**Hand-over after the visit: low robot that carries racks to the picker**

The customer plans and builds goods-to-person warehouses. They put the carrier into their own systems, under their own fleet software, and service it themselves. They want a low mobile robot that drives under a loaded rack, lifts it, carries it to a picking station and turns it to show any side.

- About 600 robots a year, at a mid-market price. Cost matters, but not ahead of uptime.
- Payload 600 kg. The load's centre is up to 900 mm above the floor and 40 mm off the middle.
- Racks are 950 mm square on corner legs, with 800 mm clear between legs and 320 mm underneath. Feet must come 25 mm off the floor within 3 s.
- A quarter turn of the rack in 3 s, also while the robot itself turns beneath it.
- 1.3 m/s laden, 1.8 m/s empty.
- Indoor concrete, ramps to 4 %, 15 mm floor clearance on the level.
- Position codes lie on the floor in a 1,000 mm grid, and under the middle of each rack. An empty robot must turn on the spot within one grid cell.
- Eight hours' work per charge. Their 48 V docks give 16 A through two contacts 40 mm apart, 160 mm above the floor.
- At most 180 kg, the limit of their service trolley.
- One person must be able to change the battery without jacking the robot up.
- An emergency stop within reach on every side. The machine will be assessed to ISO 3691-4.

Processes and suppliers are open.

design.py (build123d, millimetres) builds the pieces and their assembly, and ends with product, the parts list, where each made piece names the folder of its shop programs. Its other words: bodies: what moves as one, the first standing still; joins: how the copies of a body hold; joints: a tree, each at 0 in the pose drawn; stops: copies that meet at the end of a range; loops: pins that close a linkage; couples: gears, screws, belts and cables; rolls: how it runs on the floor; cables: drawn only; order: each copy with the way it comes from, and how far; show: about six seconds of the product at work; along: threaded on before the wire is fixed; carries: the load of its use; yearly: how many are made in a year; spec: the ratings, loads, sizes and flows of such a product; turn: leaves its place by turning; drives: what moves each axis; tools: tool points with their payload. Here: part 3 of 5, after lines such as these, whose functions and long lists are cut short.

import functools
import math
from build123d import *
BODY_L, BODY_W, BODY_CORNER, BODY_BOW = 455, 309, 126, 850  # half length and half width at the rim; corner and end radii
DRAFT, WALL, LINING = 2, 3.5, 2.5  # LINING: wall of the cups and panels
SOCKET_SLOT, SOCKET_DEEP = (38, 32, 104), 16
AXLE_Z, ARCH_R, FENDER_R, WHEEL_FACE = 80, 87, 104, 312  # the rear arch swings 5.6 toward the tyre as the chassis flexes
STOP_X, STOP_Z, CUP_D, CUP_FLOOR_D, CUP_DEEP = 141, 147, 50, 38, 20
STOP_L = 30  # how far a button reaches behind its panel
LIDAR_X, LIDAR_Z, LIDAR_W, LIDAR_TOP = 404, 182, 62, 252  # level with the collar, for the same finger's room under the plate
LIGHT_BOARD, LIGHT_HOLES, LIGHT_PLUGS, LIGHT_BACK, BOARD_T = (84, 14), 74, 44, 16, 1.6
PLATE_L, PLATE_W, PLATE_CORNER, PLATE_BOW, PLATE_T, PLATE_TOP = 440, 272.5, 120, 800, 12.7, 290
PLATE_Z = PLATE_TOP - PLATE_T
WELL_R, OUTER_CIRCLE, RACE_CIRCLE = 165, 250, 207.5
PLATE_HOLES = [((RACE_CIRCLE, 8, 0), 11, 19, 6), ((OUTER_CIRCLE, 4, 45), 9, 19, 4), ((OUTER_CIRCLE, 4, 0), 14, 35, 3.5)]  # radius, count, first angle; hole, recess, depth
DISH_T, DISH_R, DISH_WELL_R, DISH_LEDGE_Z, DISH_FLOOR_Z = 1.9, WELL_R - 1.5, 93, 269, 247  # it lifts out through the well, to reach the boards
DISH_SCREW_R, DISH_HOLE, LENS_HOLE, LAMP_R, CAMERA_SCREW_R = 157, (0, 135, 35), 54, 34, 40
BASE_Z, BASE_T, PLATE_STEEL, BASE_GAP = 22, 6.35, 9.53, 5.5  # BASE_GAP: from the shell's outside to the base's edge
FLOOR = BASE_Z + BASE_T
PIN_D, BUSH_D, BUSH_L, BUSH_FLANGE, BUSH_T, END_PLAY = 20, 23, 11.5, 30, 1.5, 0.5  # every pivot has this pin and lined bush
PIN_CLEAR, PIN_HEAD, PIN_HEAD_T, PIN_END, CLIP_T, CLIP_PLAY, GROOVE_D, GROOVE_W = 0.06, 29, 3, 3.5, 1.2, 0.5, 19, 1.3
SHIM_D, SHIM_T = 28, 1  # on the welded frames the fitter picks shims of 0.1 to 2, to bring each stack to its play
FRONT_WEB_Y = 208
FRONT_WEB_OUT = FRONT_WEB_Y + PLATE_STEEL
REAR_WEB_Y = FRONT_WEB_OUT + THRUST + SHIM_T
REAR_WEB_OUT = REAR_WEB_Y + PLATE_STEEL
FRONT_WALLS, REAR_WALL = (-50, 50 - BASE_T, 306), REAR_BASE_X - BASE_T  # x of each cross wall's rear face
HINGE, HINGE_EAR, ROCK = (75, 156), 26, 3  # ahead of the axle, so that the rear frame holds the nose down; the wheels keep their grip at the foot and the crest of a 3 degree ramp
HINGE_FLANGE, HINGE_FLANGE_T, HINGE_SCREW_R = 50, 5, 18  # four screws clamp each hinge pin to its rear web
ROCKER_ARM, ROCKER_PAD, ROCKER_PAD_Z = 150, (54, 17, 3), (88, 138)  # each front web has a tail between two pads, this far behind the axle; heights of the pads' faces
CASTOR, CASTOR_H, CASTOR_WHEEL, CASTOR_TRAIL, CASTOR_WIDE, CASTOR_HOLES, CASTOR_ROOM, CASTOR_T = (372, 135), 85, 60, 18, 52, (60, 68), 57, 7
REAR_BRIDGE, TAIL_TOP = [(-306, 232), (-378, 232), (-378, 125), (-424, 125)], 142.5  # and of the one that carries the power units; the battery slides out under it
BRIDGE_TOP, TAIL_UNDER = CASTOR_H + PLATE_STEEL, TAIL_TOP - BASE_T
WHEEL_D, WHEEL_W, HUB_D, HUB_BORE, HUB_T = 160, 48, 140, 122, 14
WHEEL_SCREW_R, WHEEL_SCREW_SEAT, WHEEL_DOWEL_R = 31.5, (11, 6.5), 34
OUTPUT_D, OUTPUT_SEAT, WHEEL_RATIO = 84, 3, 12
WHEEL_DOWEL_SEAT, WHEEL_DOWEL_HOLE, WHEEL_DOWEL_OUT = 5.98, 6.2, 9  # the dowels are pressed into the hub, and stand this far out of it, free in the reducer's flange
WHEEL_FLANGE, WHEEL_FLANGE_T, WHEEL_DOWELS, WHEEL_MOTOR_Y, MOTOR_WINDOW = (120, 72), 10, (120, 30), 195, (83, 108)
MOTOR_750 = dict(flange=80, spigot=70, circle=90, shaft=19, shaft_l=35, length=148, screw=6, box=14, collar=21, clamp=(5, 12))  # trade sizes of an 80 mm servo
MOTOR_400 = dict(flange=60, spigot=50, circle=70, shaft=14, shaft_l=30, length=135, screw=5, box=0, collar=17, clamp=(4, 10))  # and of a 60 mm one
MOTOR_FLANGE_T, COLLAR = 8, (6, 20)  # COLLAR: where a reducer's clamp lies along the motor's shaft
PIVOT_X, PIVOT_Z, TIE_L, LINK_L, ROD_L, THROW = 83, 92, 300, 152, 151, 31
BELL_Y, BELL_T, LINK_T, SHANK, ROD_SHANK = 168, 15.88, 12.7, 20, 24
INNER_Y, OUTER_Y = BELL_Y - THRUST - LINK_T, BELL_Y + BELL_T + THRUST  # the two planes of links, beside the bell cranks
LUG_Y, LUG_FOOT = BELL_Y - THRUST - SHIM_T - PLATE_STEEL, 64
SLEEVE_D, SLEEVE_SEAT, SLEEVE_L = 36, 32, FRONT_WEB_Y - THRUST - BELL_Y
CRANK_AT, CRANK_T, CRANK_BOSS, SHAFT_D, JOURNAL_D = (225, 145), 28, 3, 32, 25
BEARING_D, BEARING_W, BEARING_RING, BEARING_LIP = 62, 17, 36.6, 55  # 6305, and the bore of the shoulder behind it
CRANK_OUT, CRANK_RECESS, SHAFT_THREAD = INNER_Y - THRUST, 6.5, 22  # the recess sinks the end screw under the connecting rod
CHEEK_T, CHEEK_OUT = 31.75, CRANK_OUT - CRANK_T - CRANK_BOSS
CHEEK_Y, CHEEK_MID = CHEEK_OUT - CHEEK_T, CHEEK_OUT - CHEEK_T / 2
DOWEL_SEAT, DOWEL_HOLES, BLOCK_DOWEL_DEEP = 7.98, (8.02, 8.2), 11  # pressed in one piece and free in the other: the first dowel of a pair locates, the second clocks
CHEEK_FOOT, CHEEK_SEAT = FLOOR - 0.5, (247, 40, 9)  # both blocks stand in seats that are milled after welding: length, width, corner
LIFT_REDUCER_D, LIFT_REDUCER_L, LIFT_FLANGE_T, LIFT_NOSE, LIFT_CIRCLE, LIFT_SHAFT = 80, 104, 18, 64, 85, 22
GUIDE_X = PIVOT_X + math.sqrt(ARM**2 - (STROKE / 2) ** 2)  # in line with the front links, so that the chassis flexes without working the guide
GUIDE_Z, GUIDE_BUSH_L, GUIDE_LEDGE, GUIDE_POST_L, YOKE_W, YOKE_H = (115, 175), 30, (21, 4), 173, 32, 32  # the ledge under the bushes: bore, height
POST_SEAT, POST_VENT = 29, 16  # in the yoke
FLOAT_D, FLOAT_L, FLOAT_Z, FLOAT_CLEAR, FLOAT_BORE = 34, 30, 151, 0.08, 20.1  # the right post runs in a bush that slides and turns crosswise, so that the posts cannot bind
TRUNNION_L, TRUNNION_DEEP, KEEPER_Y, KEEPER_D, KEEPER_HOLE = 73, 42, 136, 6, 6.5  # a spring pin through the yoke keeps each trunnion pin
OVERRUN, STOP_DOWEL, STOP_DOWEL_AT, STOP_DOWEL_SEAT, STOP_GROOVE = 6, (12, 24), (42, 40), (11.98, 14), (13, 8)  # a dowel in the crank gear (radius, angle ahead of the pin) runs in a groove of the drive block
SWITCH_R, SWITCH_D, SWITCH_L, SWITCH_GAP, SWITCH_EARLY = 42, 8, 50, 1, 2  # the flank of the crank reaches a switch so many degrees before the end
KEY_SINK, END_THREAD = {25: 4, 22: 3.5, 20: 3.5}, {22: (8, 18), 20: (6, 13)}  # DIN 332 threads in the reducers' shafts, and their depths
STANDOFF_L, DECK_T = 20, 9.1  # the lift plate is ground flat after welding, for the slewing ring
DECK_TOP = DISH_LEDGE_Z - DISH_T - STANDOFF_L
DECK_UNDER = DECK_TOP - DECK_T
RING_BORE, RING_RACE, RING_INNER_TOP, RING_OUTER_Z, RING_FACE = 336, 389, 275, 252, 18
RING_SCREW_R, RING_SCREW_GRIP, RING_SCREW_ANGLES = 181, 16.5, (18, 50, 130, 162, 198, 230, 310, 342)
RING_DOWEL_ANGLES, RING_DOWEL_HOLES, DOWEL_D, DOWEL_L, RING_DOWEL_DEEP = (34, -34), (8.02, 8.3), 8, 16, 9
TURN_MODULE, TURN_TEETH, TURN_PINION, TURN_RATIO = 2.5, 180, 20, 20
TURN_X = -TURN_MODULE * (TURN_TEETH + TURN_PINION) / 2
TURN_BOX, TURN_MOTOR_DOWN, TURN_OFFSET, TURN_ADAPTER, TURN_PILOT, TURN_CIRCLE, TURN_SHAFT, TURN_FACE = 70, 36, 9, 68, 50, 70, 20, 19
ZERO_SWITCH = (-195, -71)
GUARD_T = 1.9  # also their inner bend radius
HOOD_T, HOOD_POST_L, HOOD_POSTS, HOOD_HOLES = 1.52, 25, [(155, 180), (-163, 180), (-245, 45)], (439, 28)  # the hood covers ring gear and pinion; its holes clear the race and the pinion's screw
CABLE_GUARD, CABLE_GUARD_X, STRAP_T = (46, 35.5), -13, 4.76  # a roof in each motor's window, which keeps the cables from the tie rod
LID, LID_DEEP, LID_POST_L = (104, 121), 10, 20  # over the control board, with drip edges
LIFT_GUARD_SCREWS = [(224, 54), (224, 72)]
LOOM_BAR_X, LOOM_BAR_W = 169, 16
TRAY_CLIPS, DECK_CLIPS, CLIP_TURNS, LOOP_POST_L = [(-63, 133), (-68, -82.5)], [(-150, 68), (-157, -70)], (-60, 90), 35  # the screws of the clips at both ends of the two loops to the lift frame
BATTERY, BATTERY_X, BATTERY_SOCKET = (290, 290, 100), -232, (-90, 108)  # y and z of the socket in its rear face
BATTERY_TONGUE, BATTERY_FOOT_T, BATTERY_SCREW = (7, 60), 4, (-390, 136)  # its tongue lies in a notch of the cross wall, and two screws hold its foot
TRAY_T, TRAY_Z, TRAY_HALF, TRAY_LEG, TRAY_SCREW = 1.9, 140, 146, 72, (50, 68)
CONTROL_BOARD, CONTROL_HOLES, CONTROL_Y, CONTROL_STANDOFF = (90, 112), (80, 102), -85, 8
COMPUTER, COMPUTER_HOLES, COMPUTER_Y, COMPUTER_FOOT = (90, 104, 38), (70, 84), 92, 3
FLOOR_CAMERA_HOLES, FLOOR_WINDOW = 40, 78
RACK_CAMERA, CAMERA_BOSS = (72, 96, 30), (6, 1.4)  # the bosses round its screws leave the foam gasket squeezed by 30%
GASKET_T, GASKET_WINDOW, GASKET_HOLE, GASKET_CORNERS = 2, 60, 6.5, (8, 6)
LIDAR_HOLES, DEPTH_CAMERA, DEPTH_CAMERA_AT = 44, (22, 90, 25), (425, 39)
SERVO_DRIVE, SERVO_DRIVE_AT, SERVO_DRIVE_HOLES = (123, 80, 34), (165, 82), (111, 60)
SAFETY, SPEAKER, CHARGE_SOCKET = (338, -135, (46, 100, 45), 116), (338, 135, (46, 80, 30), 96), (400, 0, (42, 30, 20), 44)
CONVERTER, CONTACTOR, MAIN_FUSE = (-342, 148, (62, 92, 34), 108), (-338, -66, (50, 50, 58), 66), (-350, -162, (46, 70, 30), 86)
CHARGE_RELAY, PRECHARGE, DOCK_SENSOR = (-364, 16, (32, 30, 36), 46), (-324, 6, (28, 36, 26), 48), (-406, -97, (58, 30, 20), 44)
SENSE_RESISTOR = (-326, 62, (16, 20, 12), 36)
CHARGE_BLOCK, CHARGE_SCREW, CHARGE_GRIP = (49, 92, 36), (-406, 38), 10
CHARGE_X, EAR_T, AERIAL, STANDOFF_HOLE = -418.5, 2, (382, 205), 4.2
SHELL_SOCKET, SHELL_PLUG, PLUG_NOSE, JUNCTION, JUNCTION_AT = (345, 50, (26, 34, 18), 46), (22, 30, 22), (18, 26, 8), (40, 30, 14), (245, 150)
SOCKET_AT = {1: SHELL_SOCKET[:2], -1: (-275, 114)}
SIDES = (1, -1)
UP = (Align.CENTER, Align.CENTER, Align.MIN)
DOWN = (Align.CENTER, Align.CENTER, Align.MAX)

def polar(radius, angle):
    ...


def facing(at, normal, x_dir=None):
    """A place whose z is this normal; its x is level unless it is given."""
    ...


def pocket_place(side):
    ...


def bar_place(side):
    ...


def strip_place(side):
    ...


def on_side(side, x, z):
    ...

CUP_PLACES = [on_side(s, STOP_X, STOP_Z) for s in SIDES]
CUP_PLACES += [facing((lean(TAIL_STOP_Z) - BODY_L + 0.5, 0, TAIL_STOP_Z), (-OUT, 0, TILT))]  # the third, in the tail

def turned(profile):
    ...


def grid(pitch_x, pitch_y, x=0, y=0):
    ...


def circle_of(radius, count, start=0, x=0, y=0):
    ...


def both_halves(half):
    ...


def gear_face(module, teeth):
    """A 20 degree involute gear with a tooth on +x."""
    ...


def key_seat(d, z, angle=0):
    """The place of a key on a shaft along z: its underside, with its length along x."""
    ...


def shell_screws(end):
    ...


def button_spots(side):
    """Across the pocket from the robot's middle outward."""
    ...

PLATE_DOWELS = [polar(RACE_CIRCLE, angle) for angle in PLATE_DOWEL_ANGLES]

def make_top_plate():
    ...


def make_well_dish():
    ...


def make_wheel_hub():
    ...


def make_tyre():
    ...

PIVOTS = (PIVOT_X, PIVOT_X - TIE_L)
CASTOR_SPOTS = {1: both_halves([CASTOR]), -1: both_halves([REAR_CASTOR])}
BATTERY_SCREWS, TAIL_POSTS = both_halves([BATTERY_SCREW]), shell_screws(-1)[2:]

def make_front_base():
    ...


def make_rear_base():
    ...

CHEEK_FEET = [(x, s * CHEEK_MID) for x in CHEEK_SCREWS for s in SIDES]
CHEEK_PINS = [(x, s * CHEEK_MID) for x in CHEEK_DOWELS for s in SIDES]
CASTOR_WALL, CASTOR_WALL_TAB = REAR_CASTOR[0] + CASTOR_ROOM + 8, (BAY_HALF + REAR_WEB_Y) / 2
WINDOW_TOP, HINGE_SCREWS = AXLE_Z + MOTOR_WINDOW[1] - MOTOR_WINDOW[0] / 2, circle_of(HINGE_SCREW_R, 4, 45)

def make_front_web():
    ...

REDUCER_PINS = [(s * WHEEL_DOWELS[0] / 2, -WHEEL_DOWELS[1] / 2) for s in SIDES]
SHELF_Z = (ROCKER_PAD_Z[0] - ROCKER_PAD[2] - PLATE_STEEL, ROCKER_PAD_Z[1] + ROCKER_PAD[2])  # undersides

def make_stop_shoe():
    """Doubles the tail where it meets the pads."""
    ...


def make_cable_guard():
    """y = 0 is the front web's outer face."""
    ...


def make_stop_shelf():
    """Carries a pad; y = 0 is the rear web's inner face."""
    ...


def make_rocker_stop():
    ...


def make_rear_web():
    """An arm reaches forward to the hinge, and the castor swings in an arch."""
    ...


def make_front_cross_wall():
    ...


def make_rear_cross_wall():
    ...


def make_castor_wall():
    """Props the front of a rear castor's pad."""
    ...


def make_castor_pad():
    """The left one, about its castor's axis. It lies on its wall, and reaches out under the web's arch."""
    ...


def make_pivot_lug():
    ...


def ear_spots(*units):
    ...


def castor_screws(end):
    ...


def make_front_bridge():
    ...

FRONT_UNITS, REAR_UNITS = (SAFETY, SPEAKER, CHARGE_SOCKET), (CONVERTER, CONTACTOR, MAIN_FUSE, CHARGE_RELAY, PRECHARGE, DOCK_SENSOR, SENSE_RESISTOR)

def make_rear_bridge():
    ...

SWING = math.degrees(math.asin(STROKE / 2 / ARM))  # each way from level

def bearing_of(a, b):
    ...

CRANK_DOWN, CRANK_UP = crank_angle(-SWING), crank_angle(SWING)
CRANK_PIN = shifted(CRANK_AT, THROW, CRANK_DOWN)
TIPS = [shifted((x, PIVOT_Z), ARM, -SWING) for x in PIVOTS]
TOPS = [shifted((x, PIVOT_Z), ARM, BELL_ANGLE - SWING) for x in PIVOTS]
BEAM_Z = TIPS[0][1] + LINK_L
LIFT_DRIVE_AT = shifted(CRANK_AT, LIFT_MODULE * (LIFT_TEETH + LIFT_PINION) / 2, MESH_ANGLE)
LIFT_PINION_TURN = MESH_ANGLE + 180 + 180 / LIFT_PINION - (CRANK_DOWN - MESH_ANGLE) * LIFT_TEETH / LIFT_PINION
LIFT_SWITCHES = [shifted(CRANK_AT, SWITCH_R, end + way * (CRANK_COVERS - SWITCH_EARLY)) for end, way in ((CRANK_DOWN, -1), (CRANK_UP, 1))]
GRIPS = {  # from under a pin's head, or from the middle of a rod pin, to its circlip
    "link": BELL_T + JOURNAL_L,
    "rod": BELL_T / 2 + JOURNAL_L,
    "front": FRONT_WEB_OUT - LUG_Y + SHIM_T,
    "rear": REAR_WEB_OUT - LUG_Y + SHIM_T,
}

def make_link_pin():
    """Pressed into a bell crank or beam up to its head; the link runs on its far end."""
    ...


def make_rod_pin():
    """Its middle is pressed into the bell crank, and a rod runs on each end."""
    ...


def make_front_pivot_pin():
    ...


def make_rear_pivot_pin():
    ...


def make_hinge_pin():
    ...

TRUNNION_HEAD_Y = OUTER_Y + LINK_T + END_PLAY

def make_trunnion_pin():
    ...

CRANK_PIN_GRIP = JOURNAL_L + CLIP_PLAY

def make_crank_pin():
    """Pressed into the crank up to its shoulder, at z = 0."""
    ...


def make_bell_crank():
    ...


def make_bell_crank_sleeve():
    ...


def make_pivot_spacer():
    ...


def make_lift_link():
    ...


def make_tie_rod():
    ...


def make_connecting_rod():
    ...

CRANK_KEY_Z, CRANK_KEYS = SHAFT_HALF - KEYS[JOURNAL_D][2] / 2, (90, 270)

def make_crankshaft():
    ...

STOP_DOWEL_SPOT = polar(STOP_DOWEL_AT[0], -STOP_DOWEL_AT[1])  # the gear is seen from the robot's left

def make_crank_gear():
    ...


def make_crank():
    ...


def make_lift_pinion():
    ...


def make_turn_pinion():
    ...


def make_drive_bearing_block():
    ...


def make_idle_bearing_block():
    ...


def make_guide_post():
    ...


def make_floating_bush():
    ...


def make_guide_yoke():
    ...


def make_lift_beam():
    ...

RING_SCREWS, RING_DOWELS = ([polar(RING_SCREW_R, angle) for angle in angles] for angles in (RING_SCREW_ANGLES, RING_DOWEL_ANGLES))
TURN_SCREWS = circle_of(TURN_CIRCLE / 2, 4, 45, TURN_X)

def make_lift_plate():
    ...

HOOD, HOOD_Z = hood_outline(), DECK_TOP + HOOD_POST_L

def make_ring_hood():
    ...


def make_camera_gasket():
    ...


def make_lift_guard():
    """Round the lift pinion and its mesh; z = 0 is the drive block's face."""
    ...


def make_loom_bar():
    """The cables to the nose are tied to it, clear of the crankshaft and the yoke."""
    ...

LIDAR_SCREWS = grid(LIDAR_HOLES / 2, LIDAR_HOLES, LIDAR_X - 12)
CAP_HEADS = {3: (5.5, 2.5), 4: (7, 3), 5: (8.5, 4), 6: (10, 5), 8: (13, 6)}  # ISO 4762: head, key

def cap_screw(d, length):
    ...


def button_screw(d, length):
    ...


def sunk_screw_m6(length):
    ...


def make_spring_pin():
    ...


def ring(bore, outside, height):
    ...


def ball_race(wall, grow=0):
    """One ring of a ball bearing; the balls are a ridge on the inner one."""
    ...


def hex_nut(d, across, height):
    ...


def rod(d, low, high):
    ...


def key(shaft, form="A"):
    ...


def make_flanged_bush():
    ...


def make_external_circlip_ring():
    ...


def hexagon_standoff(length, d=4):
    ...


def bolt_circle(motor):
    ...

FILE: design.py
def servo_case(motor):
    """Its flange's face is z = 0; the brake and the encoder are under the rear cap."""
    side, length = motor["flange"], motor["length"]
    with BuildPart() as case:
        with BuildSketch():
            RectangleRounded(side, side, 8)
        extrude(amount=-length)
        Cylinder(motor["spigot"] / 2 - 0.02, 3, align=UP)
        with BuildSketch(Plane.XY.offset(-MOTOR_FLANGE_T)), PolarLocations(motor["circle"] / 2 + 4, 4, 45):
            RectangleRounded(20, 20, 6)
        extrude(amount=-length, mode=Mode.SUBTRACT)
        with Locations(*bolt_circle(motor)):
            Hole(motor["screw"] / 2 + 0.3, MOTOR_FLANGE_T + 1)
        with Locations((0, side / 2, 24 - length) if motor["box"] else (0, 0, -length)):  # socket for the lead
            Box(30, 2 * motor["box"], 36) if motor["box"] else Cylinder(9, 16)
        add(servo_shaft(motor, 0.2), mode=Mode.SUBTRACT)
    return case.part


def servo_shaft(motor, grow=0):
    r, rotor, end = motor["shaft"] / 2 + grow, motor["flange"] / 4 + grow, -0.6 * motor["length"] - grow
    return turned([(0, motor["shaft_l"]), (r - 0.5, motor["shaft_l"]), (r, motor["shaft_l"] - 0.5), (r, grow - 12), (rotor, grow - 12), (rotor, end), (0, end)])


def clamp_place(motor):
    """Where the screw across the collar's slit bears."""
    return facing((motor["shaft"] / 2 + motor["clamp"][0] / 2 + 2.5, 3, sum(COLLAR) / 2), (0, 1, 0))


def reducer_input(motor, length):
    """The slit collar and the sun gear's shaft; z = 0 is the motor's face."""
    r, out, (low, high), (d, _) = motor["shaft"] / 2, motor["collar"], COLLAR, motor["clamp"]
    with BuildPart() as hub:
        add(turned([(r, low), (out, low), (out, high), (r + 6, high), (r + 6, length), (0, length), (0, motor["shaft_l"] + 1), (r, motor["shaft_l"] + 1)]))
        Box(out + 1, 1.5, high + 8, align=(Align.MIN, Align.CENTER, Align.MIN), mode=Mode.SUBTRACT)
        with Locations(clamp_place(motor)):
            Cylinder(CAP_HEADS[d][0] / 2 + 0.4, out, align=UP, mode=Mode.SUBTRACT)
            Cylinder(d / 2 + 0.3, 3, align=DOWN, mode=Mode.SUBTRACT)
            Cylinder(d / 2, out, align=DOWN, mode=Mode.SUBTRACT)
    return hub.part


def motor_seat(motor, length):
    """What a reducer's housing leaves free for the motor's spigot and screws, for the input, and for the key that tightens its clamp."""
    r, out, high = motor["shaft"] / 2, motor["collar"] + 1, COLLAR[1] + 1
    with BuildPart() as seat:
        add(turned([(0, 0), (motor["spigot"] / 2, 0), (motor["spigot"] / 2, 4), (out, 4), (out, high), (r + 6.1, high), (r + 6.1, length + 1), (0, length + 1)]))
        with Locations(*bolt_circle(motor)):
            Cylinder(motor["screw"] / 2, 14, align=UP)
        with Locations(clamp_place(motor)):
            Cylinder(CAP_HEADS[motor["clamp"][0]][0] / 2 + 0.5, motor["flange"], align=UP)
    return seat.part


WHEEL_ADAPTER, WHEEL_OUTPUT = WHEEL_MOTOR_Y - FRONT_WEB_OUT, WHEEL_FACE - HUB_T + OUTPUT_SEAT - FRONT_WEB_OUT  # from the web's face
WHEEL_INPUT_L, LIFT_INPUT_L, TURN_INPUT_L = 50, 60, 53


def wheel_output_blank(grow):
    start = WHEEL_ADAPTER + WHEEL_INPUT_L + 0.5 - grow
    return turned([(0, start), (43 + grow, start), (43 + grow, 55 + grow), (OUTPUT_D / 2 + grow, 55 + grow), (OUTPUT_D / 2 + grow, WHEEL_OUTPUT - 0.5), (OUTPUT_D / 2 - 0.5, WHEEL_OUTPUT), (0, WHEEL_OUTPUT)])


def make_wheel_reducer():
    with BuildPart() as housing:
        with BuildSketch():
            RectangleRounded(MOTOR_WINDOW[0] - 1, MOTOR_WINDOW[0] - 1, 6)
        extrude(amount=WHEEL_ADAPTER)
        with BuildSketch():
            RectangleRounded(WHEEL_FLANGE[0] + 16, WHEEL_FLANGE[1] + 20, 8)
        extrude(amount=WHEEL_FLANGE_T)
        Cylinder(48, WHEEL_OUTPUT - 8, align=UP)
        with Locations(*grid(*WHEEL_FLANGE)):
            Hole(4.5)
        with Locations(*REDUCER_PINS):
            Hole(3)
        add([wheel_output_blank(0.1), motor_seat(MOTOR_750, WHEEL_INPUT_L).moved(Pos(0, 0, WHEEL_ADAPTER))], mode=Mode.SUBTRACT)
    return housing.part


def make_wheel_reducer_output():
    with BuildPart() as output:
        add(wheel_output_blank(0))
        with Locations((0, 0, WHEEL_OUTPUT)):
            with PolarLocations(WHEEL_SCREW_R, 6):
                Hole(3, 14)
            with PolarLocations(WHEEL_DOWEL_R, 2, 30):
                Hole(WHEEL_DOWEL_HOLE / 2, WHEEL_DOWEL_OUT + 1)
    return output.part


def keyed_output(start, shoulder, d, face, grow=0):
    """A reducer's output: carrier, shoulder, and a keyed end with a thread."""
    end = shoulder + face - 0.5
    with BuildPart() as output:
        add(turned([(0, start - grow), (d / 2 + 4.5 + grow, start - grow), (d / 2 + 4.5 + grow, grow - 4), (d / 2 + 3 + grow, grow - 4), (d / 2 + 3 + grow, shoulder), (d / 2, shoulder),
                    (d / 2, end - 0.5), (d / 2 - 0.5, end), (0, end)]))
        if not grow:
            add(key(d).moved(key_seat(d, shoulder + (face - 1) / 2)), mode=Mode.SUBTRACT)
            with Locations((0, 0, end)):
                Hole(END_THREAD[d][0] / 2, END_THREAD[d][1])
    return output.part


LIFT_SHOULDER, TURN_SHOULDER = CHEEK_T + CRANK_BOSS - 0.5, RING_OUTER_Z - 1 - DECK_UNDER
TURN_MOTOR = facing((TURN_ADAPTER, TURN_OFFSET, -TURN_MOTOR_DOWN), (-1, 0, 0))


def lift_output(grow=0):
    return keyed_output(LIFT_INPUT_L - LIFT_REDUCER_L + 0.5, LIFT_SHOULDER, LIFT_SHAFT, CRANK_T + 1, grow)


def turn_output(grow=0):
    return keyed_output(12 - TURN_BOX, TURN_SHOULDER, TURN_SHAFT, TURN_FACE, grow)


def make_lift_reducer():
    with BuildPart() as housing:
        Cylinder(LIFT_REDUCER_D / 2, LIFT_REDUCER_L, align=DOWN)
        add(rounded_box((LIFT_REDUCER_D, LIFT_REDUCER_D, LIFT_FLANGE_T), 6, down=True))
        Cylinder(LIFT_NOSE / 2, CHEEK_T - 1, align=UP)
        chamfer(housing.edges().group_by(Axis.Z)[-1], 1)
        with PolarLocations(LIFT_CIRCLE / 2, 4, 45):
            Cylinder(3, 15, align=DOWN, mode=Mode.SUBTRACT)
        add([lift_output(0.1), motor_seat(MOTOR_400, LIFT_INPUT_L).moved(Pos(0, 0, -LIFT_REDUCER_L))], mode=Mode.SUBTRACT)
    return housing.part


def make_turn_reducer():
    """One hypoid stage: the motor's axis passes beside the output's."""
    with BuildPart() as housing:
        with BuildSketch():
            RectangleRounded(TURN_BOX, TURN_BOX, 6)
        extrude(amount=-TURN_BOX)
        with BuildSketch(Plane(TURN_MOTOR)):
            RectangleRounded(MOTOR_400["flange"] + 2, MOTOR_400["flange"] + 2, 6)
        extrude(amount=TURN_ADAPTER - TURN_BOX / 2 + 6)
        Cylinder(TURN_PILOT / 2, 6, align=UP)
        with PolarLocations(TURN_CIRCLE / 2, 4, 45):
            Cylinder(2.5, 8, align=DOWN, mode=Mode.SUBTRACT)
        add([turn_output(0.1), motor_seat(MOTOR_400, TURN_INPUT_L).moved(TURN_MOTOR)], mode=Mode.SUBTRACT)
    return housing.part


def raceway(grow):
    """The inner race with the crossed rollers, as one ridge; z = 0 is its underside."""
    r, top, middle = RING_RACE / 2 + grow, RING_INNER_TOP - DECK_TOP, 16
    return turned([(RING_BORE / 2, 0), (r, 0), (r, middle - 4), (r + 4, middle), (r, middle + 4), (r, top + 40 * grow), (RING_BORE / 2, top + 40 * grow)])


def make_inner_race():
    with BuildPart() as race:
        add(raceway(0))
        with Locations((0, 0, RING_INNER_TOP - DECK_TOP)), Locations(*RING_SCREWS):
            CounterBoreHole(4.5, 7, RING_INNER_TOP - DECK_TOP - RING_SCREW_GRIP)
        with Locations(*RING_DOWELS):
            Cylinder(DOWEL_D / 2, RING_DOWEL_DEEP, align=UP, mode=Mode.SUBTRACT)
    return race.part


def make_outer_race():
    low, top = RING_OUTER_Z - DECK_TOP, PLATE_Z - DECK_TOP
    with BuildPart() as race:
        extrude(gear_face(TURN_MODULE, TURN_TEETH).moved(Pos(0, 0, low)), amount=RING_FACE)
        with Locations((0, 0, low)):
            Cylinder(RACE_CIRCLE + 10, top - low, align=UP)
        Hole(RING_RACE / 2 - 5)
        add(raceway(0.2), mode=Mode.SUBTRACT)
        with Locations((0, 0, top)):
            with PolarLocations(RACE_CIRCLE, 8):
                Hole(5, 18)
            with Locations(*PLATE_DOWELS):
                Hole(DOWEL_D / 2, RING_DOWEL_DEEP)
        with Locations((*ZERO_SWITCH, low)):  # the mark that the zero switch reads
            Hole(5, 3)
    return race.part


CASTOR_AXLE = CASTOR_WHEEL / 2 - CASTOR_H


def castor_head(grow):
    return turned([(0, grow - 3), (20 + grow, grow - 3), (20 + grow, -8 - grow), (16 + grow, -8 - grow), (16 + grow, -14.1), (0, -14.1)])


def make_castor_plate():
    with BuildPart() as plate:
        with BuildSketch():
            Rectangle(CASTOR_HOLES[0] + 20, CASTOR_HOLES[1] + 20)
            Circle(CASTOR_ROOM - 2, mode=Mode.INTERSECT)
        extrude(amount=-CASTOR_T)
        Cylinder(33, 14, align=DOWN)
        with Locations(*grid(*CASTOR_HOLES)):
            Hole(4.5)
        add(castor_head(0.05), mode=Mode.SUBTRACT)
    return plate.part


def make_castor_fork():
    with BuildPart() as fork:
        add(castor_head(0))
        with Locations((0, 0, -14.1)):
            Cylinder(31, 6, align=DOWN)
        with BuildSketch(Plane.XZ):
            Polygon((24, -20), (-28, -20), (-CASTOR_TRAIL - 13, CASTOR_AXLE), (-CASTOR_TRAIL + 11, CASTOR_AXLE - 6), align=None)
            with Locations((-CASTOR_TRAIL, CASTOR_AXLE)):
                Circle(13)
                Circle(6.05, mode=Mode.SUBTRACT)
        extrude(amount=5, both=True)
    return fork.part


def make_castor_wheels():
    r, out = CASTOR_WHEEL / 2, CASTOR_WIDE / 2
    half = [(6, 5.2), (r - 1.5, 5.2), (r, 6.7), (r, out - 1.5), (r - 1.5, out), (0, out)]
    return turned([*((x, -z) for x, z in half[::-1]), *half])


def make_lidar():
    top = LIDAR_TOP - LIDAR_Z
    with BuildPart() as lidar:
        with BuildSketch():
            RectangleRounded(LIDAR_W, LIDAR_W, 6)
        extrude(amount=24)
        add(turned([(0, 24), (29, 24), (29, 32), (25, 34), (22, 36), (25, top - 12), (30, top - 10), (30, top), (0, top)]))
        fillet(lidar.edges().group_by(Axis.Z)[-1], 4)
        with Locations((0, 0, top)):
            Hole(19, 1.5)
        with Locations(*((x - LIDAR_X, y) for x, y in LIDAR_SCREWS)):
            Cylinder(1.5, 8, align=UP, mode=Mode.SUBTRACT)
    return lidar.part


def rounded_box(size, corner=3, down=False):
    with BuildPart() as box:
        with BuildSketch():
            RectangleRounded(*size[:2], corner)
        extrude(amount=-size[2] if down else size[2])
    return box.part


def make_depth_camera():
    with BuildPart() as camera:
        add(rounded_box(DEPTH_CAMERA, down=True))
        with Locations(*(facing((DEPTH_CAMERA[0] / 2, y, -DEPTH_CAMERA[2] / 2), (1, 0, 0)) for y in (-22, 0, 22))):
            Hole(5, 1.5)
        with Locations(*((0, s * DEPTH_CAMERA_AT[1]) for s in SIDES)):
            Hole(1.5, 8)
    return camera.part


def make_floor_camera():
    with BuildPart() as camera:
        add(rounded_box((56, 56, 40), 6, down=True))
        add(turned([(0, -40), (32, -40), (32, -52), (18, -52), (18, -46), (12, -46), (12, -58), (0, -58)]))  # ring light and lens
        with Locations(*grid(FLOOR_CAMERA_HOLES, FLOOR_CAMERA_HOLES)):
            Hole(2, 8)
    return camera.part


def make_rack_camera():
    """z = 0 is the top of its two bosses."""
    d, high = CAMERA_BOSS
    with BuildPart() as camera:
        add(turned([(0, -high), (16, -high), (16, 2), (13, 2), (12, 0.6), (0, 1.4)]))
        with Locations((0, 0, -high)):
            add(rounded_box(RACK_CAMERA, GASKET_CORNERS[0], down=True))
            with PolarLocations(LAMP_R, 4, 45):
                Hole(3, 1)
        with PolarLocations(CAMERA_SCREW_R, 2, 90):
            Cylinder(d / 2, high, align=DOWN)
            Hole(1.5, 8)
    return camera.part


def make_computer():
    with BuildPart() as computer:
        add(rounded_box(COMPUTER, 4))
        with Locations((0, 0, COMPUTER[2])), GridLocations(9, 0, 9, 1):  # cooling fins
            Box(5, COMPUTER[1], 16, mode=Mode.SUBTRACT)
        with Locations((0, 0, COMPUTER[2])), Locations(*grid(*COMPUTER_HOLES)):
            CounterBoreHole(1.7, 4, COMPUTER[2] - COMPUTER_FOOT)
    return computer.part


def make_servo_drive():
    with BuildPart() as drive:
        add(rounded_box((*SERVO_DRIVE[:2], 3)))
        add(rounded_box((SERVO_DRIVE_HOLES[0] - 14, *SERVO_DRIVE[1:])))
        with Locations((0, 0, SERVO_DRIVE[2])), GridLocations(10, 0, 9, 1):  # cooling fins
            Box(5, SERVO_DRIVE[1], 10, mode=Mode.SUBTRACT)
        with Locations(*grid(*SERVO_DRIVE_HOLES)):
            Hole(2.75)
    return drive.part


def eared_unit(unit, round_body=False):
    """A boxed unit that is screwed down by two ears."""
    _, _, size, pitch = unit
    with BuildPart() as box:
        add(rod(size[0], 0, size[2]) if round_body else rounded_box(size))
        with BuildSketch():
            SlotOverall(pitch + 12, 12, rotation=90)
        extrude(amount=EAR_T)
        with Locations(*((0, s * pitch / 2) for s in SIDES)):
            Hole(2.75)
    return box.part


def make_speaker():
    with BuildPart() as speaker:
        add(eared_unit(SPEAKER))
        with Locations((0, 0, SPEAKER[2][2])), GridLocations(0, 6, 1, 9):
            Box(34, 2.5, 4, mode=Mode.SUBTRACT)
    return speaker.part

def make_dock_sensor():
    with BuildPart() as sensor:
        add(eared_unit(DOCK_SENSOR))
        with Locations(facing((-DOCK_SENSOR[2][0] / 2, 0, DOCK_SENSOR[2][2] / 2), (-1, 0, 0))):
            Hole(6, 2)
    return sensor.part


def make_charge_socket():
    """Its hood lines the window in the nose; the two poles lie deep in their sleeves."""
    (x, _, size, _), (width, height, z) = CHARGE_SOCKET, SOCKET_SLOT
    mouth = Plane(facing((BODY_L - 8 - x, 0, z - BRIDGE_TOP), (1, 0, 0)))
    with BuildPart() as socket:
        add(eared_unit(CHARGE_SOCKET))
        with BuildSketch(mouth):
            RectangleRounded(width + 5, height + 5, 5)
        extrude(amount=size[0] / 2 - mouth.origin.X)
        with BuildSketch(mouth):
            RectangleRounded(width, height, 3)
        extrude(amount=-SOCKET_DEEP, mode=Mode.SUBTRACT)
        with BuildSketch(mouth.offset(-SOCKET_DEEP)):
            RectangleRounded(24, 24, 5)
            Circle(8, mode=Mode.SUBTRACT)
        extrude(amount=4)
        with Locations(mouth.offset(-SOCKET_DEEP)), GridLocations(7, 0, 2, 1):
            Hole(2, 8)
    return socket.part


def plug_nose():
    """Keyed by one cut corner."""
    with BuildSketch() as nose:
        Rectangle(*PLUG_NOSE[:2])
        chamfer(nose.vertices().sort_by_distance(PLUG_NOSE)[0], 4)
    return nose.sketch


def make_shell_socket():
    with BuildPart() as socket:
        add(eared_unit(SHELL_SOCKET))
        extrude(plug_nose().moved(Pos(0, 0, SHELL_SOCKET[2][2])), amount=-PLUG_NOSE[2], mode=Mode.SUBTRACT)
    return socket.part


def make_shell_plug():
    with BuildPart() as plug:
        add(rounded_box(SHELL_PLUG))
        extrude(plug_nose(), amount=-PLUG_NOSE[2])
    return plug.part


def make_battery():
    (length, width, height), (reach, across), t = BATTERY, BATTERY_TONGUE, BATTERY_FOOT_T
    with BuildPart() as battery:
        with BuildSketch(), Locations((length / 2, 0)):  # tongue
            Rectangle(2 * reach, across)
        extrude(amount=t)
        chamfer(battery.edges().group_by(Axis.X)[-1].group_by(Axis.Z)[1:], 2)
        with BuildSketch(), Locations((-length / 2, 0)):  # foot
            RectangleRounded(2 * (BATTERY_X - length / 2 - BATTERY_SCREW[0] + 10), width, 6)
        extrude(amount=t)
        add(rounded_box(BATTERY, 6))
        with Locations(*((x - BATTERY_X, y) for x, y in BATTERY_SCREWS)):
            Hole(3.5)
        for grip in (*(facing((0, s * 90, height), (0, 0, 1)) for s in SIDES), facing((-length / 2, 0, height / 3), (-1, 0, 0))):  # sunk grips, to carry it and to draw it out
            with Locations(grip):
                Box(100, 26, 36, mode=Mode.SUBTRACT)
                with Locations((0, 0, -4)):
                    Box(100, 8, 6)
        with Locations((-length / 2, BATTERY_SOCKET[0], BATTERY_SOCKET[1] - FLOOR)):  # one plug carries power, CAN and the wake input
            Box(12, 44, 22)
    return battery.part


def charge_contact_spots():
    return [(-CHARGE_BLOCK[0] / 2, s * 20, CHARGE_BLOCK[2] / 2) for s in SIDES]


def make_charging_block():
    with BuildPart() as block:
        add(rounded_box(CHARGE_BLOCK))
        with Locations(*((CHARGE_SCREW[0] - CHARGE_X, s * CHARGE_SCREW[1], CHARGE_BLOCK[2]) for s in SIDES)):
            CounterBoreHole(3.3, 5.5, CHARGE_BLOCK[2] - CHARGE_GRIP)
        add([make_charging_contact().moved(Pos(*spot)) for spot in charge_contact_spots()], mode=Mode.SUBTRACT)
    return block.part


def make_charging_contact():
    with BuildPart() as contact:
        with Locations((1.5, 0, 0)):
            Box(5, 28, 20)
        with Locations((5, 0, 0)):
            Box(2, 32, 24)
    return contact.part


def make_aerial():
    return turned([(0, -8), (3, -8), (3, 0), (10, 0), (10, 8), (6, 11), (5, 31), (4, 32), (0, 32)])


def make_position_switch():
    return turned([(0, 0), (SWITCH_D / 2, 0), (SWITCH_D / 2, -45), (2.5, -45), (2.5, -SWITCH_L), (0, -SWITCH_L)])


def stop_plunger(grow):
    return [(0, -3 - grow), (6.6 + grow, -3 - grow), (6.6 + grow, grow), (5.5 + grow, grow), (5.5 + grow, 11)]


def make_stop_button():
    return turned([*stop_plunger(0.02)[:-1], (5.52, 5), (9, 5), (10, 4), (10, 0), (8, 0), (8, -9.5), (7.7, -9.5), (7.7, -STOP_L), (0, -STOP_L)])


def make_stop_button_head():
    with BuildPart() as head:
        add(turned([*stop_plunger(0), (15, 11), (15, 24), (0, 24)]))
        fillet(head.edges().group_by(Axis.Z)[-1], 5)
        with BuildSketch(Plane.XY.offset(24)):  # the grooves show the way to twist it free
            for angle in (0, 120, 240):
                SlotArc(CenterArc((0, 0), 6.5, angle, 75), 1.4)
        extrude(amount=-0.7, mode=Mode.SUBTRACT)
    return head.part


def push_button(barrel, head, button, rise):
    return turned([(0, 2 + rise), (button / 2 - 0.3, 2 + rise), (button / 2, 1.9), (head / 2 - 1.2, 2), (head / 2, 0.8), (head / 2, 0), (barrel / 2, 0), (barrel / 2, -15),
                   (barrel / 2 - 1, -15), (barrel / 2 - 1, -STOP_L), (0, -STOP_L)])


# ======== Places. Pairs run left, right; fours run front left, front right, rear left, rear right.

CORNERS = [(k, s) for k in (0, 1) for s in SIDES]
FLIP = Rot(180, 0, 0)


def upright(side, y, thickness, at=(0, 0), turn=0):
    """A plate that stands along the robot with its inner face y from the middle."""
    return Pos(at[0], y + thickness if side > 0 else -y, at[1]) * Rot(90, 0, 0) * Rot(0, 0, turn)


def axial(side, at, y, way=1, turn=None):
    """On a crosswise axis through at (x, z), y from the middle; z looks outward, or inward if way is -1."""
    x_dir = None if turn is None else (polar(1, turn)[0], 0, polar(1, turn)[1])
    return facing((at[0], side * y, at[1]), (0, side * way, 0), x_dir)


def spread(place, spots, z=0):
    return [place * Pos(x, y, z) for x, y in spots]


def standing(spots, z):
    return spread(Location(), spots, z)


def hanging(spots, z):
    return [Pos(x, y, z) * FLIP for x, y in spots]


def on_bridge(unit):
    return Pos(*unit[:2], BRIDGE_TOP if unit in FRONT_UNITS else TAIL_TOP)


def link_bush(k, side, at):
    """The front links are outside the bell cranks, the rear ones inside."""
    return axial(side, at, OUTER_Y, -1) if k == 0 else axial(side, at, INNER_Y + LINK_T)


def pin_seat(k, side, at):
    """A link pin's head lies on the face that looks away from its link."""
    return axial(side, at, BELL_Y, -1) if k == 0 else axial(side, at, BELL_Y + BELL_T)


def clips(kind, pins):
    return [pin * Pos(0, 0, -GRIPS[kind] - CLIP_PLAY - CLIP_T) for pin in pins]


def clip_shims(kind, pins):
    return [pin * Pos(0, 0, -GRIPS[kind]) for pin in pins]


AXLE, BEAM_PINS, TRUNNION = (0, AXLE_Z), [(x, BEAM_Z) for x, _ in TIPS], (GUIDE_X, BEAM_Z)
CASTORS = standing(CASTOR_SPOTS[1] + CASTOR_SPOTS[-1], CASTOR_H)
WHEELS = [axial(s, AXLE, WHEEL_FACE) for s in SIDES]
WHEEL_DRIVES = [axial(s, AXLE, FRONT_WEB_OUT) for s in SIDES]
WHEEL_MOTORS = [axial(s, AXLE, WHEEL_MOTOR_Y) for s in SIDES]
LIFT_DRIVE = axial(1, LIFT_DRIVE_AT, CHEEK_Y)
LIFT_OUTPUT = axial(1, LIFT_DRIVE_AT, CHEEK_Y, turn=LIFT_PINION_TURN)
TURN_DRIVE = Pos(TURN_X, 0, DECK_UNDER)
TURN_OUTPUT = TURN_DRIVE * Rot(0, 0, 180 / TURN_PINION)
SMALL_MOTORS = [LIFT_DRIVE * Pos(0, 0, -LIFT_REDUCER_L), TURN_DRIVE * TURN_MOTOR]
PINION_ENDS = [LIFT_OUTPUT * Pos(0, 0, LIFT_SHOULDER + CRANK_T + 1), TURN_OUTPUT * Pos(0, 0, TURN_SHOULDER + TURN_FACE)]
CRANKSHAFT = axial(1, CRANK_AT, 0, turn=CRANK_DOWN)
CRANKS = [axial(s, CRANK_AT, CRANK_OUT, turn=CRANK_DOWN) for s in SIDES]
HINGE_PINS = [axial(s, HINGE, REAR_WEB_OUT) for s in SIDES]
FRONT_PIVOT_PINS = [axial(s, (PIVOTS[0], PIVOT_Z), FRONT_WEB_OUT) for s in SIDES]
REAR_PIVOT_PINS = [axial(s, (PIVOTS[1], PIVOT_Z), REAR_WEB_OUT) for s in SIDES]
LINK_PINS = [pin_seat(k, s, TIPS[k]) for k, s in CORNERS] + [pin_seat(1, s, BEAM_PINS[1]) for s in SIDES]
TIE_PINS = [pin_seat(0, s, TOPS[1]) for s in SIDES]
ROD_PINS, ROD_PIN_BACKS = ([axial(s, TOPS[0], BELL_Y + BELL_T / 2, way) for s in SIDES] for way in SIDES)  # pointing to the connecting rod, and to the tie rod
SWITCHES = [*(axial(-1, spot, CRANK_OUT - CRANK_T - SWITCH_GAP) for spot in LIFT_SWITCHES), Pos(*ZERO_SWITCH, RING_OUTER_Z - SWITCH_GAP)]
SWITCH_NUTS = [*(axial(-1, spot, CHEEK_Y, -1) for spot in LIFT_SWITCHES), *hanging([ZERO_SWITCH], DECK_UNDER)]
SERVO_DRIVES = [axial(s, SERVO_DRIVE_AT, FRONT_WEB_OUT) for s in SIDES]
BUTTONS = [spread(pocket_place(s), button_spots(s)) for s in SIDES]
STOPS = [BUTTONS[0][1], *(cup * Pos(0, 0, -CUP_DEEP) for cup in CUP_PLACES)]  # front, left, right, tail
SMALL_BUTTONS, LARGE_BUTTONS = [BUTTONS[0][0], *BUTTONS[1][:2]], [row[2] for row in BUTTONS]
BEHIND_PANEL = Pos(0, 0, -LINING) * FLIP
LIGHTS = [place * Pos(0, 0, -LIGHT_BACK - BOARD_T) for place in (*(bar_place(s) * Rot(0, 0, 90) for s in SIDES), *(strip_place(s) for s in SIDES))]
ENDS = [Location(), Rot(0, 0, 180)]
POSTS = shell_screws(1) + shell_screws(-1)[:2]
TRAY_TOP, CONTROL_Z, DISH_Z = TRAY_Z + TRAY_T, TRAY_Z + CONTROL_STANDOFF, DISH_FLOOR_Z - DISH_T
SHELVES = [Pos(-ROCKER_ARM, s * REAR_WEB_Y, z) * Rot(0, 0, 90 - 90 * s) for s in SIDES for z in SHELF_Z]  # left lower, left upper, right lower, right upper
ROCKER_STOPS = [Pos(-ROCKER_ARM, s * (FRONT_WEB_Y - BASE_T + FRONT_WEB_OUT) / 2, z) for s in SIDES for z in (ROCKER_PAD_Z[0] - ROCKER_PAD[2], ROCKER_PAD_Z[1])]
SHELL_SOCKETS = [axial(-1, SOCKET_AT[end], y, turn=90) for end, y in zip(SIDES, (FRONT_WEB_OUT, REAR_WEB_OUT))]
JUNCTIONS = [on_side(s, end * JUNCTION_AT[0], JUNCTION_AT[1]) * Pos(0, 0, -WALL - JUNCTION[2]) for end, s in ((1, 1), (1, -1), (-1, -1))]
DRIVE_BLOCK = axial(1, (0, 0), CHEEK_OUT)
MOTOR_CLIPS = [Pos(*TRAY_CLIPS[0], TRAY_TOP) * Rot(0, 0, CLIP_TURNS[0]), Pos(*DECK_CLIPS[0], DECK_UNDER) * Rot(0, 0, CLIP_TURNS[1]) * FLIP]  # fixed, lifted
CAMERA_CLIPS = [Pos(*TRAY_CLIPS[1], TRAY_TOP + LOOP_POST_L), Pos(*DECK_CLIPS[1], DECK_UNDER) * Rot(0, 0, 180) * FLIP]
CHARGE_PLACE, LID_Z = Pos(CHARGE_X, 0, TAIL_TOP), CONTROL_Z + BOARD_T + LID_POST_L


def each(places, piece):
    return [place * piece for place in places]


if __name__ == "__main__":
    bush, clip, link_pin, shim, dowel, large_dowel = make_flanged_bush(), make_external_circlip_ring(), make_link_pin(), ring(PIN_D, SHIM_D, SHIM_T), rod(6, 0, 16), rod(DOWEL_D, 0, DOWEL_L)
    m3_screw, m4_screw, m5_screw = button_screw(3, 8), cap_screw(4, 8), cap_screw(5, 10)
    assembly = Compound(children=[
        Pos(0, 0, BASE_Z) * make_front_base(),  # Front base-1
        *each([upright(s, FRONT_WEB_Y, PLATE_STEEL) for s in SIDES], make_front_web()),  # Front web
        *each([upright(s, FRONT_WEB_Y - BASE_T, BASE_T) for s in SIDES], make_stop_shoe()),  # Stop shoe
        *each([Pos(CABLE_GUARD_X, s * FRONT_WEB_OUT, WINDOW_TOP - STRAP_T) * Rot(0, 0, 90 - 90 * s) for s in SIDES], make_cable_guard()),  # Cable guard
        *each([facing((x, 0, 0), (1, 0, 0)) for x in FRONT_WALLS], make_front_cross_wall()),  # Front cross wall
        Pos(0, 0, CASTOR_H) * make_front_bridge(),  # Front bridge-1
        Pos(0, 0, BASE_Z) * make_rear_base(),  # Rear base-1
        *each([upright(s, REAR_WEB_Y, PLATE_STEEL) for s in SIDES], make_rear_web()),  # Rear web
        facing((REAR_WALL, 0, 0), (1, 0, 0)) * make_rear_cross_wall(),  # Rear cross wall-1
        *each(SHELVES, make_stop_shelf()),  # Stop shelf
        *each(ROCKER_STOPS, make_rocker_stop()),  # Rocker stop
        *each([facing((CASTOR_WALL, s * CASTOR_WALL_TAB, 0), (1, 0, 0)) for s in SIDES], make_castor_wall()),  # Castor wall
        *each([CASTORS[2], CASTORS[3] * Pos(0, 0, PLATE_STEEL) * FLIP], make_castor_pad()),  # Castor pad
        Pos(0, 0, TAIL_UNDER) * make_rear_bridge(),  # Rear bridge-1
        *each([upright(s, LUG_Y, PLATE_STEEL, (PIVOTS[k], 0)) for k, s in CORNERS], make_pivot_lug()),  # Pivot lug
        *each([axial(s, HINGE, FRONT_WEB_OUT) for s in SIDES], bush),  # Hinge bush
        *each(HINGE_PINS, make_hinge_pin()),  # Hinge pin
        *each([p for pin in HINGE_PINS for p in spread(pin, HINGE_SCREWS, HINGE_FLANGE_T)], button_screw(6, 12)),  # Hinge screw
        *each([axial(s, HINGE, REAR_WEB_Y, -1) for s in SIDES], shim),  # Hinge shim
        *each(CASTORS, make_castor_plate()),  # Castor plate
        *each(CASTORS, make_castor_fork()),  # Castor fork
        *each([place * Pos(-CASTOR_TRAIL, 0, CASTOR_AXLE) * Rot(90, 0, 0) for place in CASTORS], make_castor_wheels()),  # Castor wheel
        *each(hanging(castor_screws(1) + castor_screws(-1), CASTOR_H - CASTOR_T), cap_screw(8, 16)),  # Castor screw

        *each(WHEEL_DRIVES, make_wheel_reducer()),  # Wheel reducer
        *each(WHEEL_DRIVES, make_wheel_reducer_output()),  # Wheel reducer output
        *each(WHEEL_MOTORS, reducer_input(MOTOR_750, WHEEL_INPUT_L)),  # Wheel reducer input
        *each(WHEEL_MOTORS, servo_case(MOTOR_750)),  # Wheel motor
        *each(WHEEL_MOTORS, servo_shaft(MOTOR_750)),  # Wheel motor rotor
        *each([m * clamp_place(MOTOR_750) for m in WHEEL_MOTORS], cap_screw(*MOTOR_750["clamp"])),  # Wheel clamp screw
        *each([p * FLIP for m in WHEEL_MOTORS for p in spread(m, bolt_circle(MOTOR_750), -MOTOR_FLANGE_T)], cap_screw(6, 20)),  # Wheel motor screw
        *each([p for d in WHEEL_DRIVES for p in spread(d, REDUCER_PINS, -8)], dowel),  # Wheel reducer dowel
        *each([p for d in WHEEL_DRIVES for p in spread(d, grid(*WHEEL_FLANGE), WHEEL_FLANGE_T)], cap_screw(8, 20)),  # Wheel reducer screw
        *each(WHEELS, make_wheel_hub()),  # Wheel hub
        *each(WHEELS, make_tyre()),  # Tyre
        *each([p for w in WHEELS for p in spread(w, circle_of(WHEEL_DOWEL_R, 2, 30), OUTPUT_SEAT - HUB_T - WHEEL_DOWEL_OUT)], dowel),  # Wheel dowel
        *each([p for w in WHEELS for p in spread(w, circle_of(WHEEL_SCREW_R, 6), -WHEEL_SCREW_SEAT[1])], cap_screw(6, 16)),  # Wheel screw

        DRIVE_BLOCK * make_drive_bearing_block(),  # Drive bearing block-1
        axial(-1, (0, 0), CHEEK_OUT) * make_idle_bearing_block(),  # Idle bearing block-1
        *each(standing(CHEEK_PINS, CHEEK_FOOT + BLOCK_DOWEL_DEEP - DOWEL_L), large_dowel),  # Block dowel
        *each(hanging(CHEEK_FEET, BASE_Z), sunk_screw_m6(16)),  # Block screw
        *each([axial(s, CRANK_AT, CHEEK_OUT - BEARING_W) for s in SIDES], ball_race(BEARING_D, 0.05)),  # Crank bearing outer ring
        *each([axial(s, CRANK_AT, CHEEK_OUT - BEARING_W) for s in SIDES], ball_race(JOURNAL_D)),  # Crank bearing inner ring
        CRANKSHAFT * make_crankshaft(),  # Crankshaft-1
        *each([CRANKSHAFT * key_seat(JOURNAL_D, s * CRANK_KEY_Z, angle) for s in SIDES for angle in CRANK_KEYS], key(JOURNAL_D, "B")),  # Crank key
        CRANKS[0] * make_crank_gear(),  # Crank gear-1
        CRANKS[0] * Pos(*STOP_DOWEL_SPOT, STOP_DOWEL_SEAT[1] - CRANK_T) * rod(STOP_DOWEL[0], -STOP_DOWEL[1], 0),  # Stop dowel-1
        CRANKS[1] * make_crank(),  # Crank-1
        *each([crank * Pos(0, 0, -CRANK_RECESS) for crank in CRANKS], ring(8.4, 30, 1.5)),  # Crank washer
        *each([crank * Pos(0, 0, 1.5 - CRANK_RECESS) for crank in CRANKS], button_screw(8, 20)),  # Crank screw
        *each([crank * Pos(THROW, 0) for crank in CRANKS], make_crank_pin()),  # Crank pin
        *each([crank * Pos(THROW, 0, CRANK_PIN_GRIP) for crank in CRANKS], clip),  # Crank circlip
        LIFT_DRIVE * make_lift_reducer(),  # Lift reducer-1
        LIFT_OUTPUT * lift_output(),  # Lift reducer output-1
        SMALL_MOTORS[0] * reducer_input(MOTOR_400, LIFT_INPUT_L),  # Lift reducer input-1
        SMALL_MOTORS[0] * servo_case(MOTOR_400),  # Lift motor-1
        SMALL_MOTORS[0] * servo_shaft(MOTOR_400),  # Lift motor rotor-1
        *each(spread(LIFT_DRIVE, circle_of(LIFT_CIRCLE / 2, 4, 45), 12), cap_screw(6, 25)),  # Lift reducer screw
        LIFT_OUTPUT * Pos(0, 0, LIFT_SHOULDER) * make_lift_pinion(),  # Lift pinion-1
        LIFT_OUTPUT * key_seat(LIFT_SHAFT, LIFT_SHOULDER + CRANK_T / 2) * key(LIFT_SHAFT),  # Lift pinion key-1
        PINION_ENDS[0] * ring(8.4, 30, 1.5),  # Lift pinion washer-1
        *each([p * FLIP for m in SMALL_MOTORS for p in spread(m, bolt_circle(MOTOR_400), -MOTOR_FLANGE_T)], cap_screw(5, 20)),  # Motor screw
        *each([m * clamp_place(MOTOR_400) for m in SMALL_MOTORS], cap_screw(*MOTOR_400["clamp"])),  # Clamp screw
        PINION_ENDS[0] * Pos(0, 0, 1.5) * button_screw(8, 16),  # Lift pinion screw-1
        DRIVE_BLOCK * make_lift_guard(),  # Lift guard-1
        *each(spread(DRIVE_BLOCK, [(-x, z) for x, z in LIFT_GUARD_SCREWS], GUARD_T), m4_screw),  # Guard screw
        Pos(LOOM_BAR_X, 0, GUIDE_Z[1]) * make_loom_bar(),  # Loom bar-1
        *each(standing(both_halves([(LOOM_BAR_X, CHEEK_MID)]), GUIDE_Z[1] + STRAP_T), button_screw(5, 12)),  # Loom bar screw
        *each(SWITCHES, make_position_switch()),  # Position switch
        *each(SWITCH_NUTS, hex_nut(SWITCH_D, 13, 4)),  # Switch nut

        *each([upright(s, INNER_Y, LINK_T, CRANK_PIN, bearing_of(CRANK_PIN, TOPS[0])) for s in SIDES], make_connecting_rod()),  # Connecting rod
        *each([p for s in SIDES for p in (axial(s, CRANK_PIN, INNER_Y, -1), axial(s, TOPS[0], INNER_Y + LINK_T))], bush),  # Rod bush
        *each([axial(s, CRANK_PIN, INNER_Y + LINK_T) for s in SIDES] + clip_shims("rod", ROD_PINS), shim),  # Rod shim
        *each(clips("rod", ROD_PINS), clip),  # Rod circlip
        *each([upright(s, BELL_Y, BELL_T, (PIVOTS[k], PIVOT_Z), -SWING) for k, s in CORNERS], make_bell_crank()),  # Bell crank
        *each([axial(s, (PIVOTS[k], PIVOT_Z), BELL_Y) for k, s in CORNERS], make_bell_crank_sleeve()),  # Bell crank sleeve
        *each([axial(s, (PIVOTS[k], PIVOT_Z), y, way) for k, s in CORNERS for y, way in ((BELL_Y, -1), (BELL_Y + SLEEVE_L, 1))], bush),  # Sleeve bush
        *each([axial(s, (PIVOTS[1], PIVOT_Z), FRONT_WEB_Y) for s in SIDES], make_pivot_spacer()),  # Pivot spacer
        *each(FRONT_PIVOT_PINS, make_front_pivot_pin()),  # Front pivot pin
        *each(REAR_PIVOT_PINS, make_rear_pivot_pin()),  # Rear pivot pin
        *each(clips("front", FRONT_PIVOT_PINS) + clips("rear", REAR_PIVOT_PINS), clip),  # Pivot circlip
        *each([axial(s, (PIVOTS[k], PIVOT_Z), y) for k, s in CORNERS for y in (LUG_Y + PLATE_STEEL, LUG_Y - SHIM_T)], shim),  # Pivot shim
        *each([upright(s, OUTER_Y, LINK_T, TOPS[1]) for s in SIDES], make_tie_rod()),  # Tie rod
        *each([axial(s, top, OUTER_Y, -1) for s in SIDES for top in TOPS], bush),  # Tie bush
        *each(ROD_PINS, make_rod_pin()),  # Rod pin
        *each(TIE_PINS, link_pin),  # Tie pin
        *each(clip_shims("rod", ROD_PIN_BACKS) + clip_shims("link", TIE_PINS), shim),  # Tie shim
        *each(clips("rod", ROD_PIN_BACKS) + clips("link", TIE_PINS), clip),  # Tie circlip
        *each([upright(s, (OUTER_Y, INNER_Y)[k], LINK_T, TIPS[k], 90) for k, s in CORNERS], make_lift_link()),  # Lift link
        *each([link_bush(k, s, at[k]) for k, s in CORNERS for at in (TIPS, BEAM_PINS)], bush),  # Link bush
        *each(LINK_PINS, link_pin),  # Link pin
        *each(clip_shims("link", LINK_PINS), shim),  # Link shim
        *each(clips("link", LINK_PINS), clip),  # Link circlip
        *each([Pos(GUIDE_X, CHEEK_MID, GUIDE_Z[0] + k * GUIDE_BUSH_L) for k in (0, 1)], ring(PIN_D + 0.05, BUSH_D, GUIDE_BUSH_L)),  # Guide bush
        axial(-1, (GUIDE_X, FLOAT_Z), CHEEK_MID) * make_floating_bush(),  # Floating bush-1
        *each([Pos(GUIDE_X, s * CHEEK_MID, BEAM_Z - YOKE_H / 2 + POST_SEAT - GUIDE_POST_L) for s in SIDES], make_guide_post()),  # Guide post
        Pos(GUIDE_X, 0, BEAM_Z) * make_guide_yoke(),  # Guide yoke-1
        *each([axial(s, TRUNNION, TRUNNION_HEAD_Y) for s in SIDES], make_trunnion_pin()),  # Trunnion pin
        *each([facing((GUIDE_X - YOKE_W / 2, s * KEEPER_Y, BEAM_Z), (1, 0, 0)) for s in SIDES], make_spring_pin()),  # Spring pin
        *each([axial(s, TRUNNION, BELL_Y, -1) for s in SIDES], bush),  # Trunnion bush
        *each([upright(s, BELL_Y, BELL_T) for s in SIDES], make_lift_beam()),  # Lift beam
        Pos(0, 0, DECK_UNDER) * make_lift_plate(),  # Lift plate-1

        Pos(0, 0, DECK_TOP) * make_inner_race(),  # Slewing ring inner race-1
        Pos(0, 0, DECK_TOP) * make_outer_race(),  # Slewing ring gear-1
        *each(standing(RING_SCREWS, DECK_TOP + RING_SCREW_GRIP), cap_screw(8, 25)),  # Ring screw
        *each(standing(RING_DOWELS, DECK_TOP + RING_DOWEL_DEEP - DOWEL_L) + standing(PLATE_DOWELS, PLATE_Z - RING_DOWEL_DEEP), large_dowel),  # Ring dowel
        TURN_DRIVE * make_turn_reducer(),  # Turn reducer-1
        TURN_OUTPUT * turn_output(),  # Turn reducer output-1
        SMALL_MOTORS[1] * reducer_input(MOTOR_400, TURN_INPUT_L),  # Turn reducer input-1
        SMALL_MOTORS[1] * servo_case(MOTOR_400),  # Turn motor-1
        SMALL_MOTORS[1] * servo_shaft(MOTOR_400),  # Turn motor rotor-1
        *each(standing(TURN_SCREWS, DECK_TOP), button_screw(5, 16)),  # Turn reducer screw
        TURN_OUTPUT * Pos(0, 0, TURN_SHOULDER) * make_turn_pinion(),  # Turn pinion-1
        TURN_OUTPUT * key_seat(TURN_SHAFT, TURN_SHOULDER + (TURN_FACE - 1) / 2) * key(TURN_SHAFT),  # Turn pinion key-1
        PINION_ENDS[1] * ring(6.4, 25, 1.5),  # Turn pinion washer-1
        PINION_ENDS[1] * Pos(0, 0, 1.5) * button_screw(6, 12),  # Turn pinion screw-1
        *each(standing(both_halves(HOOD_POSTS), DECK_TOP), hexagon_standoff(HOOD_POST_L)),  # Hood standoff
        Pos(0, 0, HOOD_Z) * make_ring_hood(),  # Ring hood-1
        *each(standing(both_halves(HOOD_POSTS), HOOD_Z + HOOD_T), button_screw(4, 8)),  # Hood screw
        *each(standing(circle_of(DISH_SCREW_R, 4), DECK_TOP), hexagon_standoff(STANDOFF_L)),  # Dish standoff
        Pos(0, 0, DISH_Z) * make_well_dish(),  # Well dish-1
        *each(standing(circle_of(DISH_SCREW_R, 4), DISH_LEDGE_Z), m4_screw),  # Dish screw
        Pos(0, 0, DISH_Z) * make_rack_camera(),  # Rack camera-1
        Pos(0, 0, DISH_Z) * make_camera_gasket(),  # Camera gasket-1
        *each(standing(circle_of(CAMERA_SCREW_R, 2, 90), DISH_FLOOR_Z), m3_screw),  # Rack camera screw
        Pos(0, 0, PLATE_Z) * make_top_plate(),  # Top plate-1

        *each(standing(circle_of(RACE_CIRCLE, 8), PLATE_TOP - PLATE_HOLES[0][3]), button_screw(10, 20)),  # Plate screw

        Pos(BATTERY_X, 0, FLOOR) * make_battery(),  # Battery-1
        *each(standing(BATTERY_SCREWS, FLOOR + BATTERY_FOOT_T), cap_screw(6, 10)),  # Battery screw
        on_bridge(CONVERTER) * eared_unit(CONVERTER),  # Converter-1
        on_bridge(CONTACTOR) * eared_unit(CONTACTOR, True),  # Contactor-1
        on_bridge(MAIN_FUSE) * eared_unit(MAIN_FUSE),  # Main fuse-1
        on_bridge(CHARGE_RELAY) * eared_unit(CHARGE_RELAY),  # Charge relay-1
        on_bridge(PRECHARGE) * eared_unit(PRECHARGE),  # Precharge relay-1
        on_bridge(SENSE_RESISTOR) * eared_unit(SENSE_RESISTOR),  # Sense resistor-1
        on_bridge(SAFETY) * eared_unit(SAFETY),  # Safety controller-1
        on_bridge(CHARGE_SOCKET) * make_charge_socket(),  # Charge socket-1
        on_bridge(SPEAKER) * make_speaker(),  # Speaker-1
        on_bridge(DOCK_SENSOR) * make_dock_sensor(),  # Dock sensor-1
        *each(standing(ear_spots(*FRONT_UNITS), BRIDGE_TOP + EAR_T), m5_screw),  # Unit screw
        *each(standing(ear_spots(*REAR_UNITS), TAIL_TOP + EAR_T), cap_screw(5, 8)),  # Tail unit screw
        CHARGE_PLACE * make_charging_block(),  # Charging block-1
        *each([CHARGE_PLACE * Pos(*spot) for spot in charge_contact_spots()], make_charging_contact()),  # Charging contact
        *each(standing(both_halves([CHARGE_SCREW]), TAIL_TOP + CHARGE_GRIP), cap_screw(6, 16)),  # Charging block screw
        *each(standing([(AERIAL[0], s * AERIAL[1]) for s in SIDES], BRIDGE_TOP), make_aerial()),  # Aerial
        *each(SERVO_DRIVES, make_servo_drive()),  # Servo drive
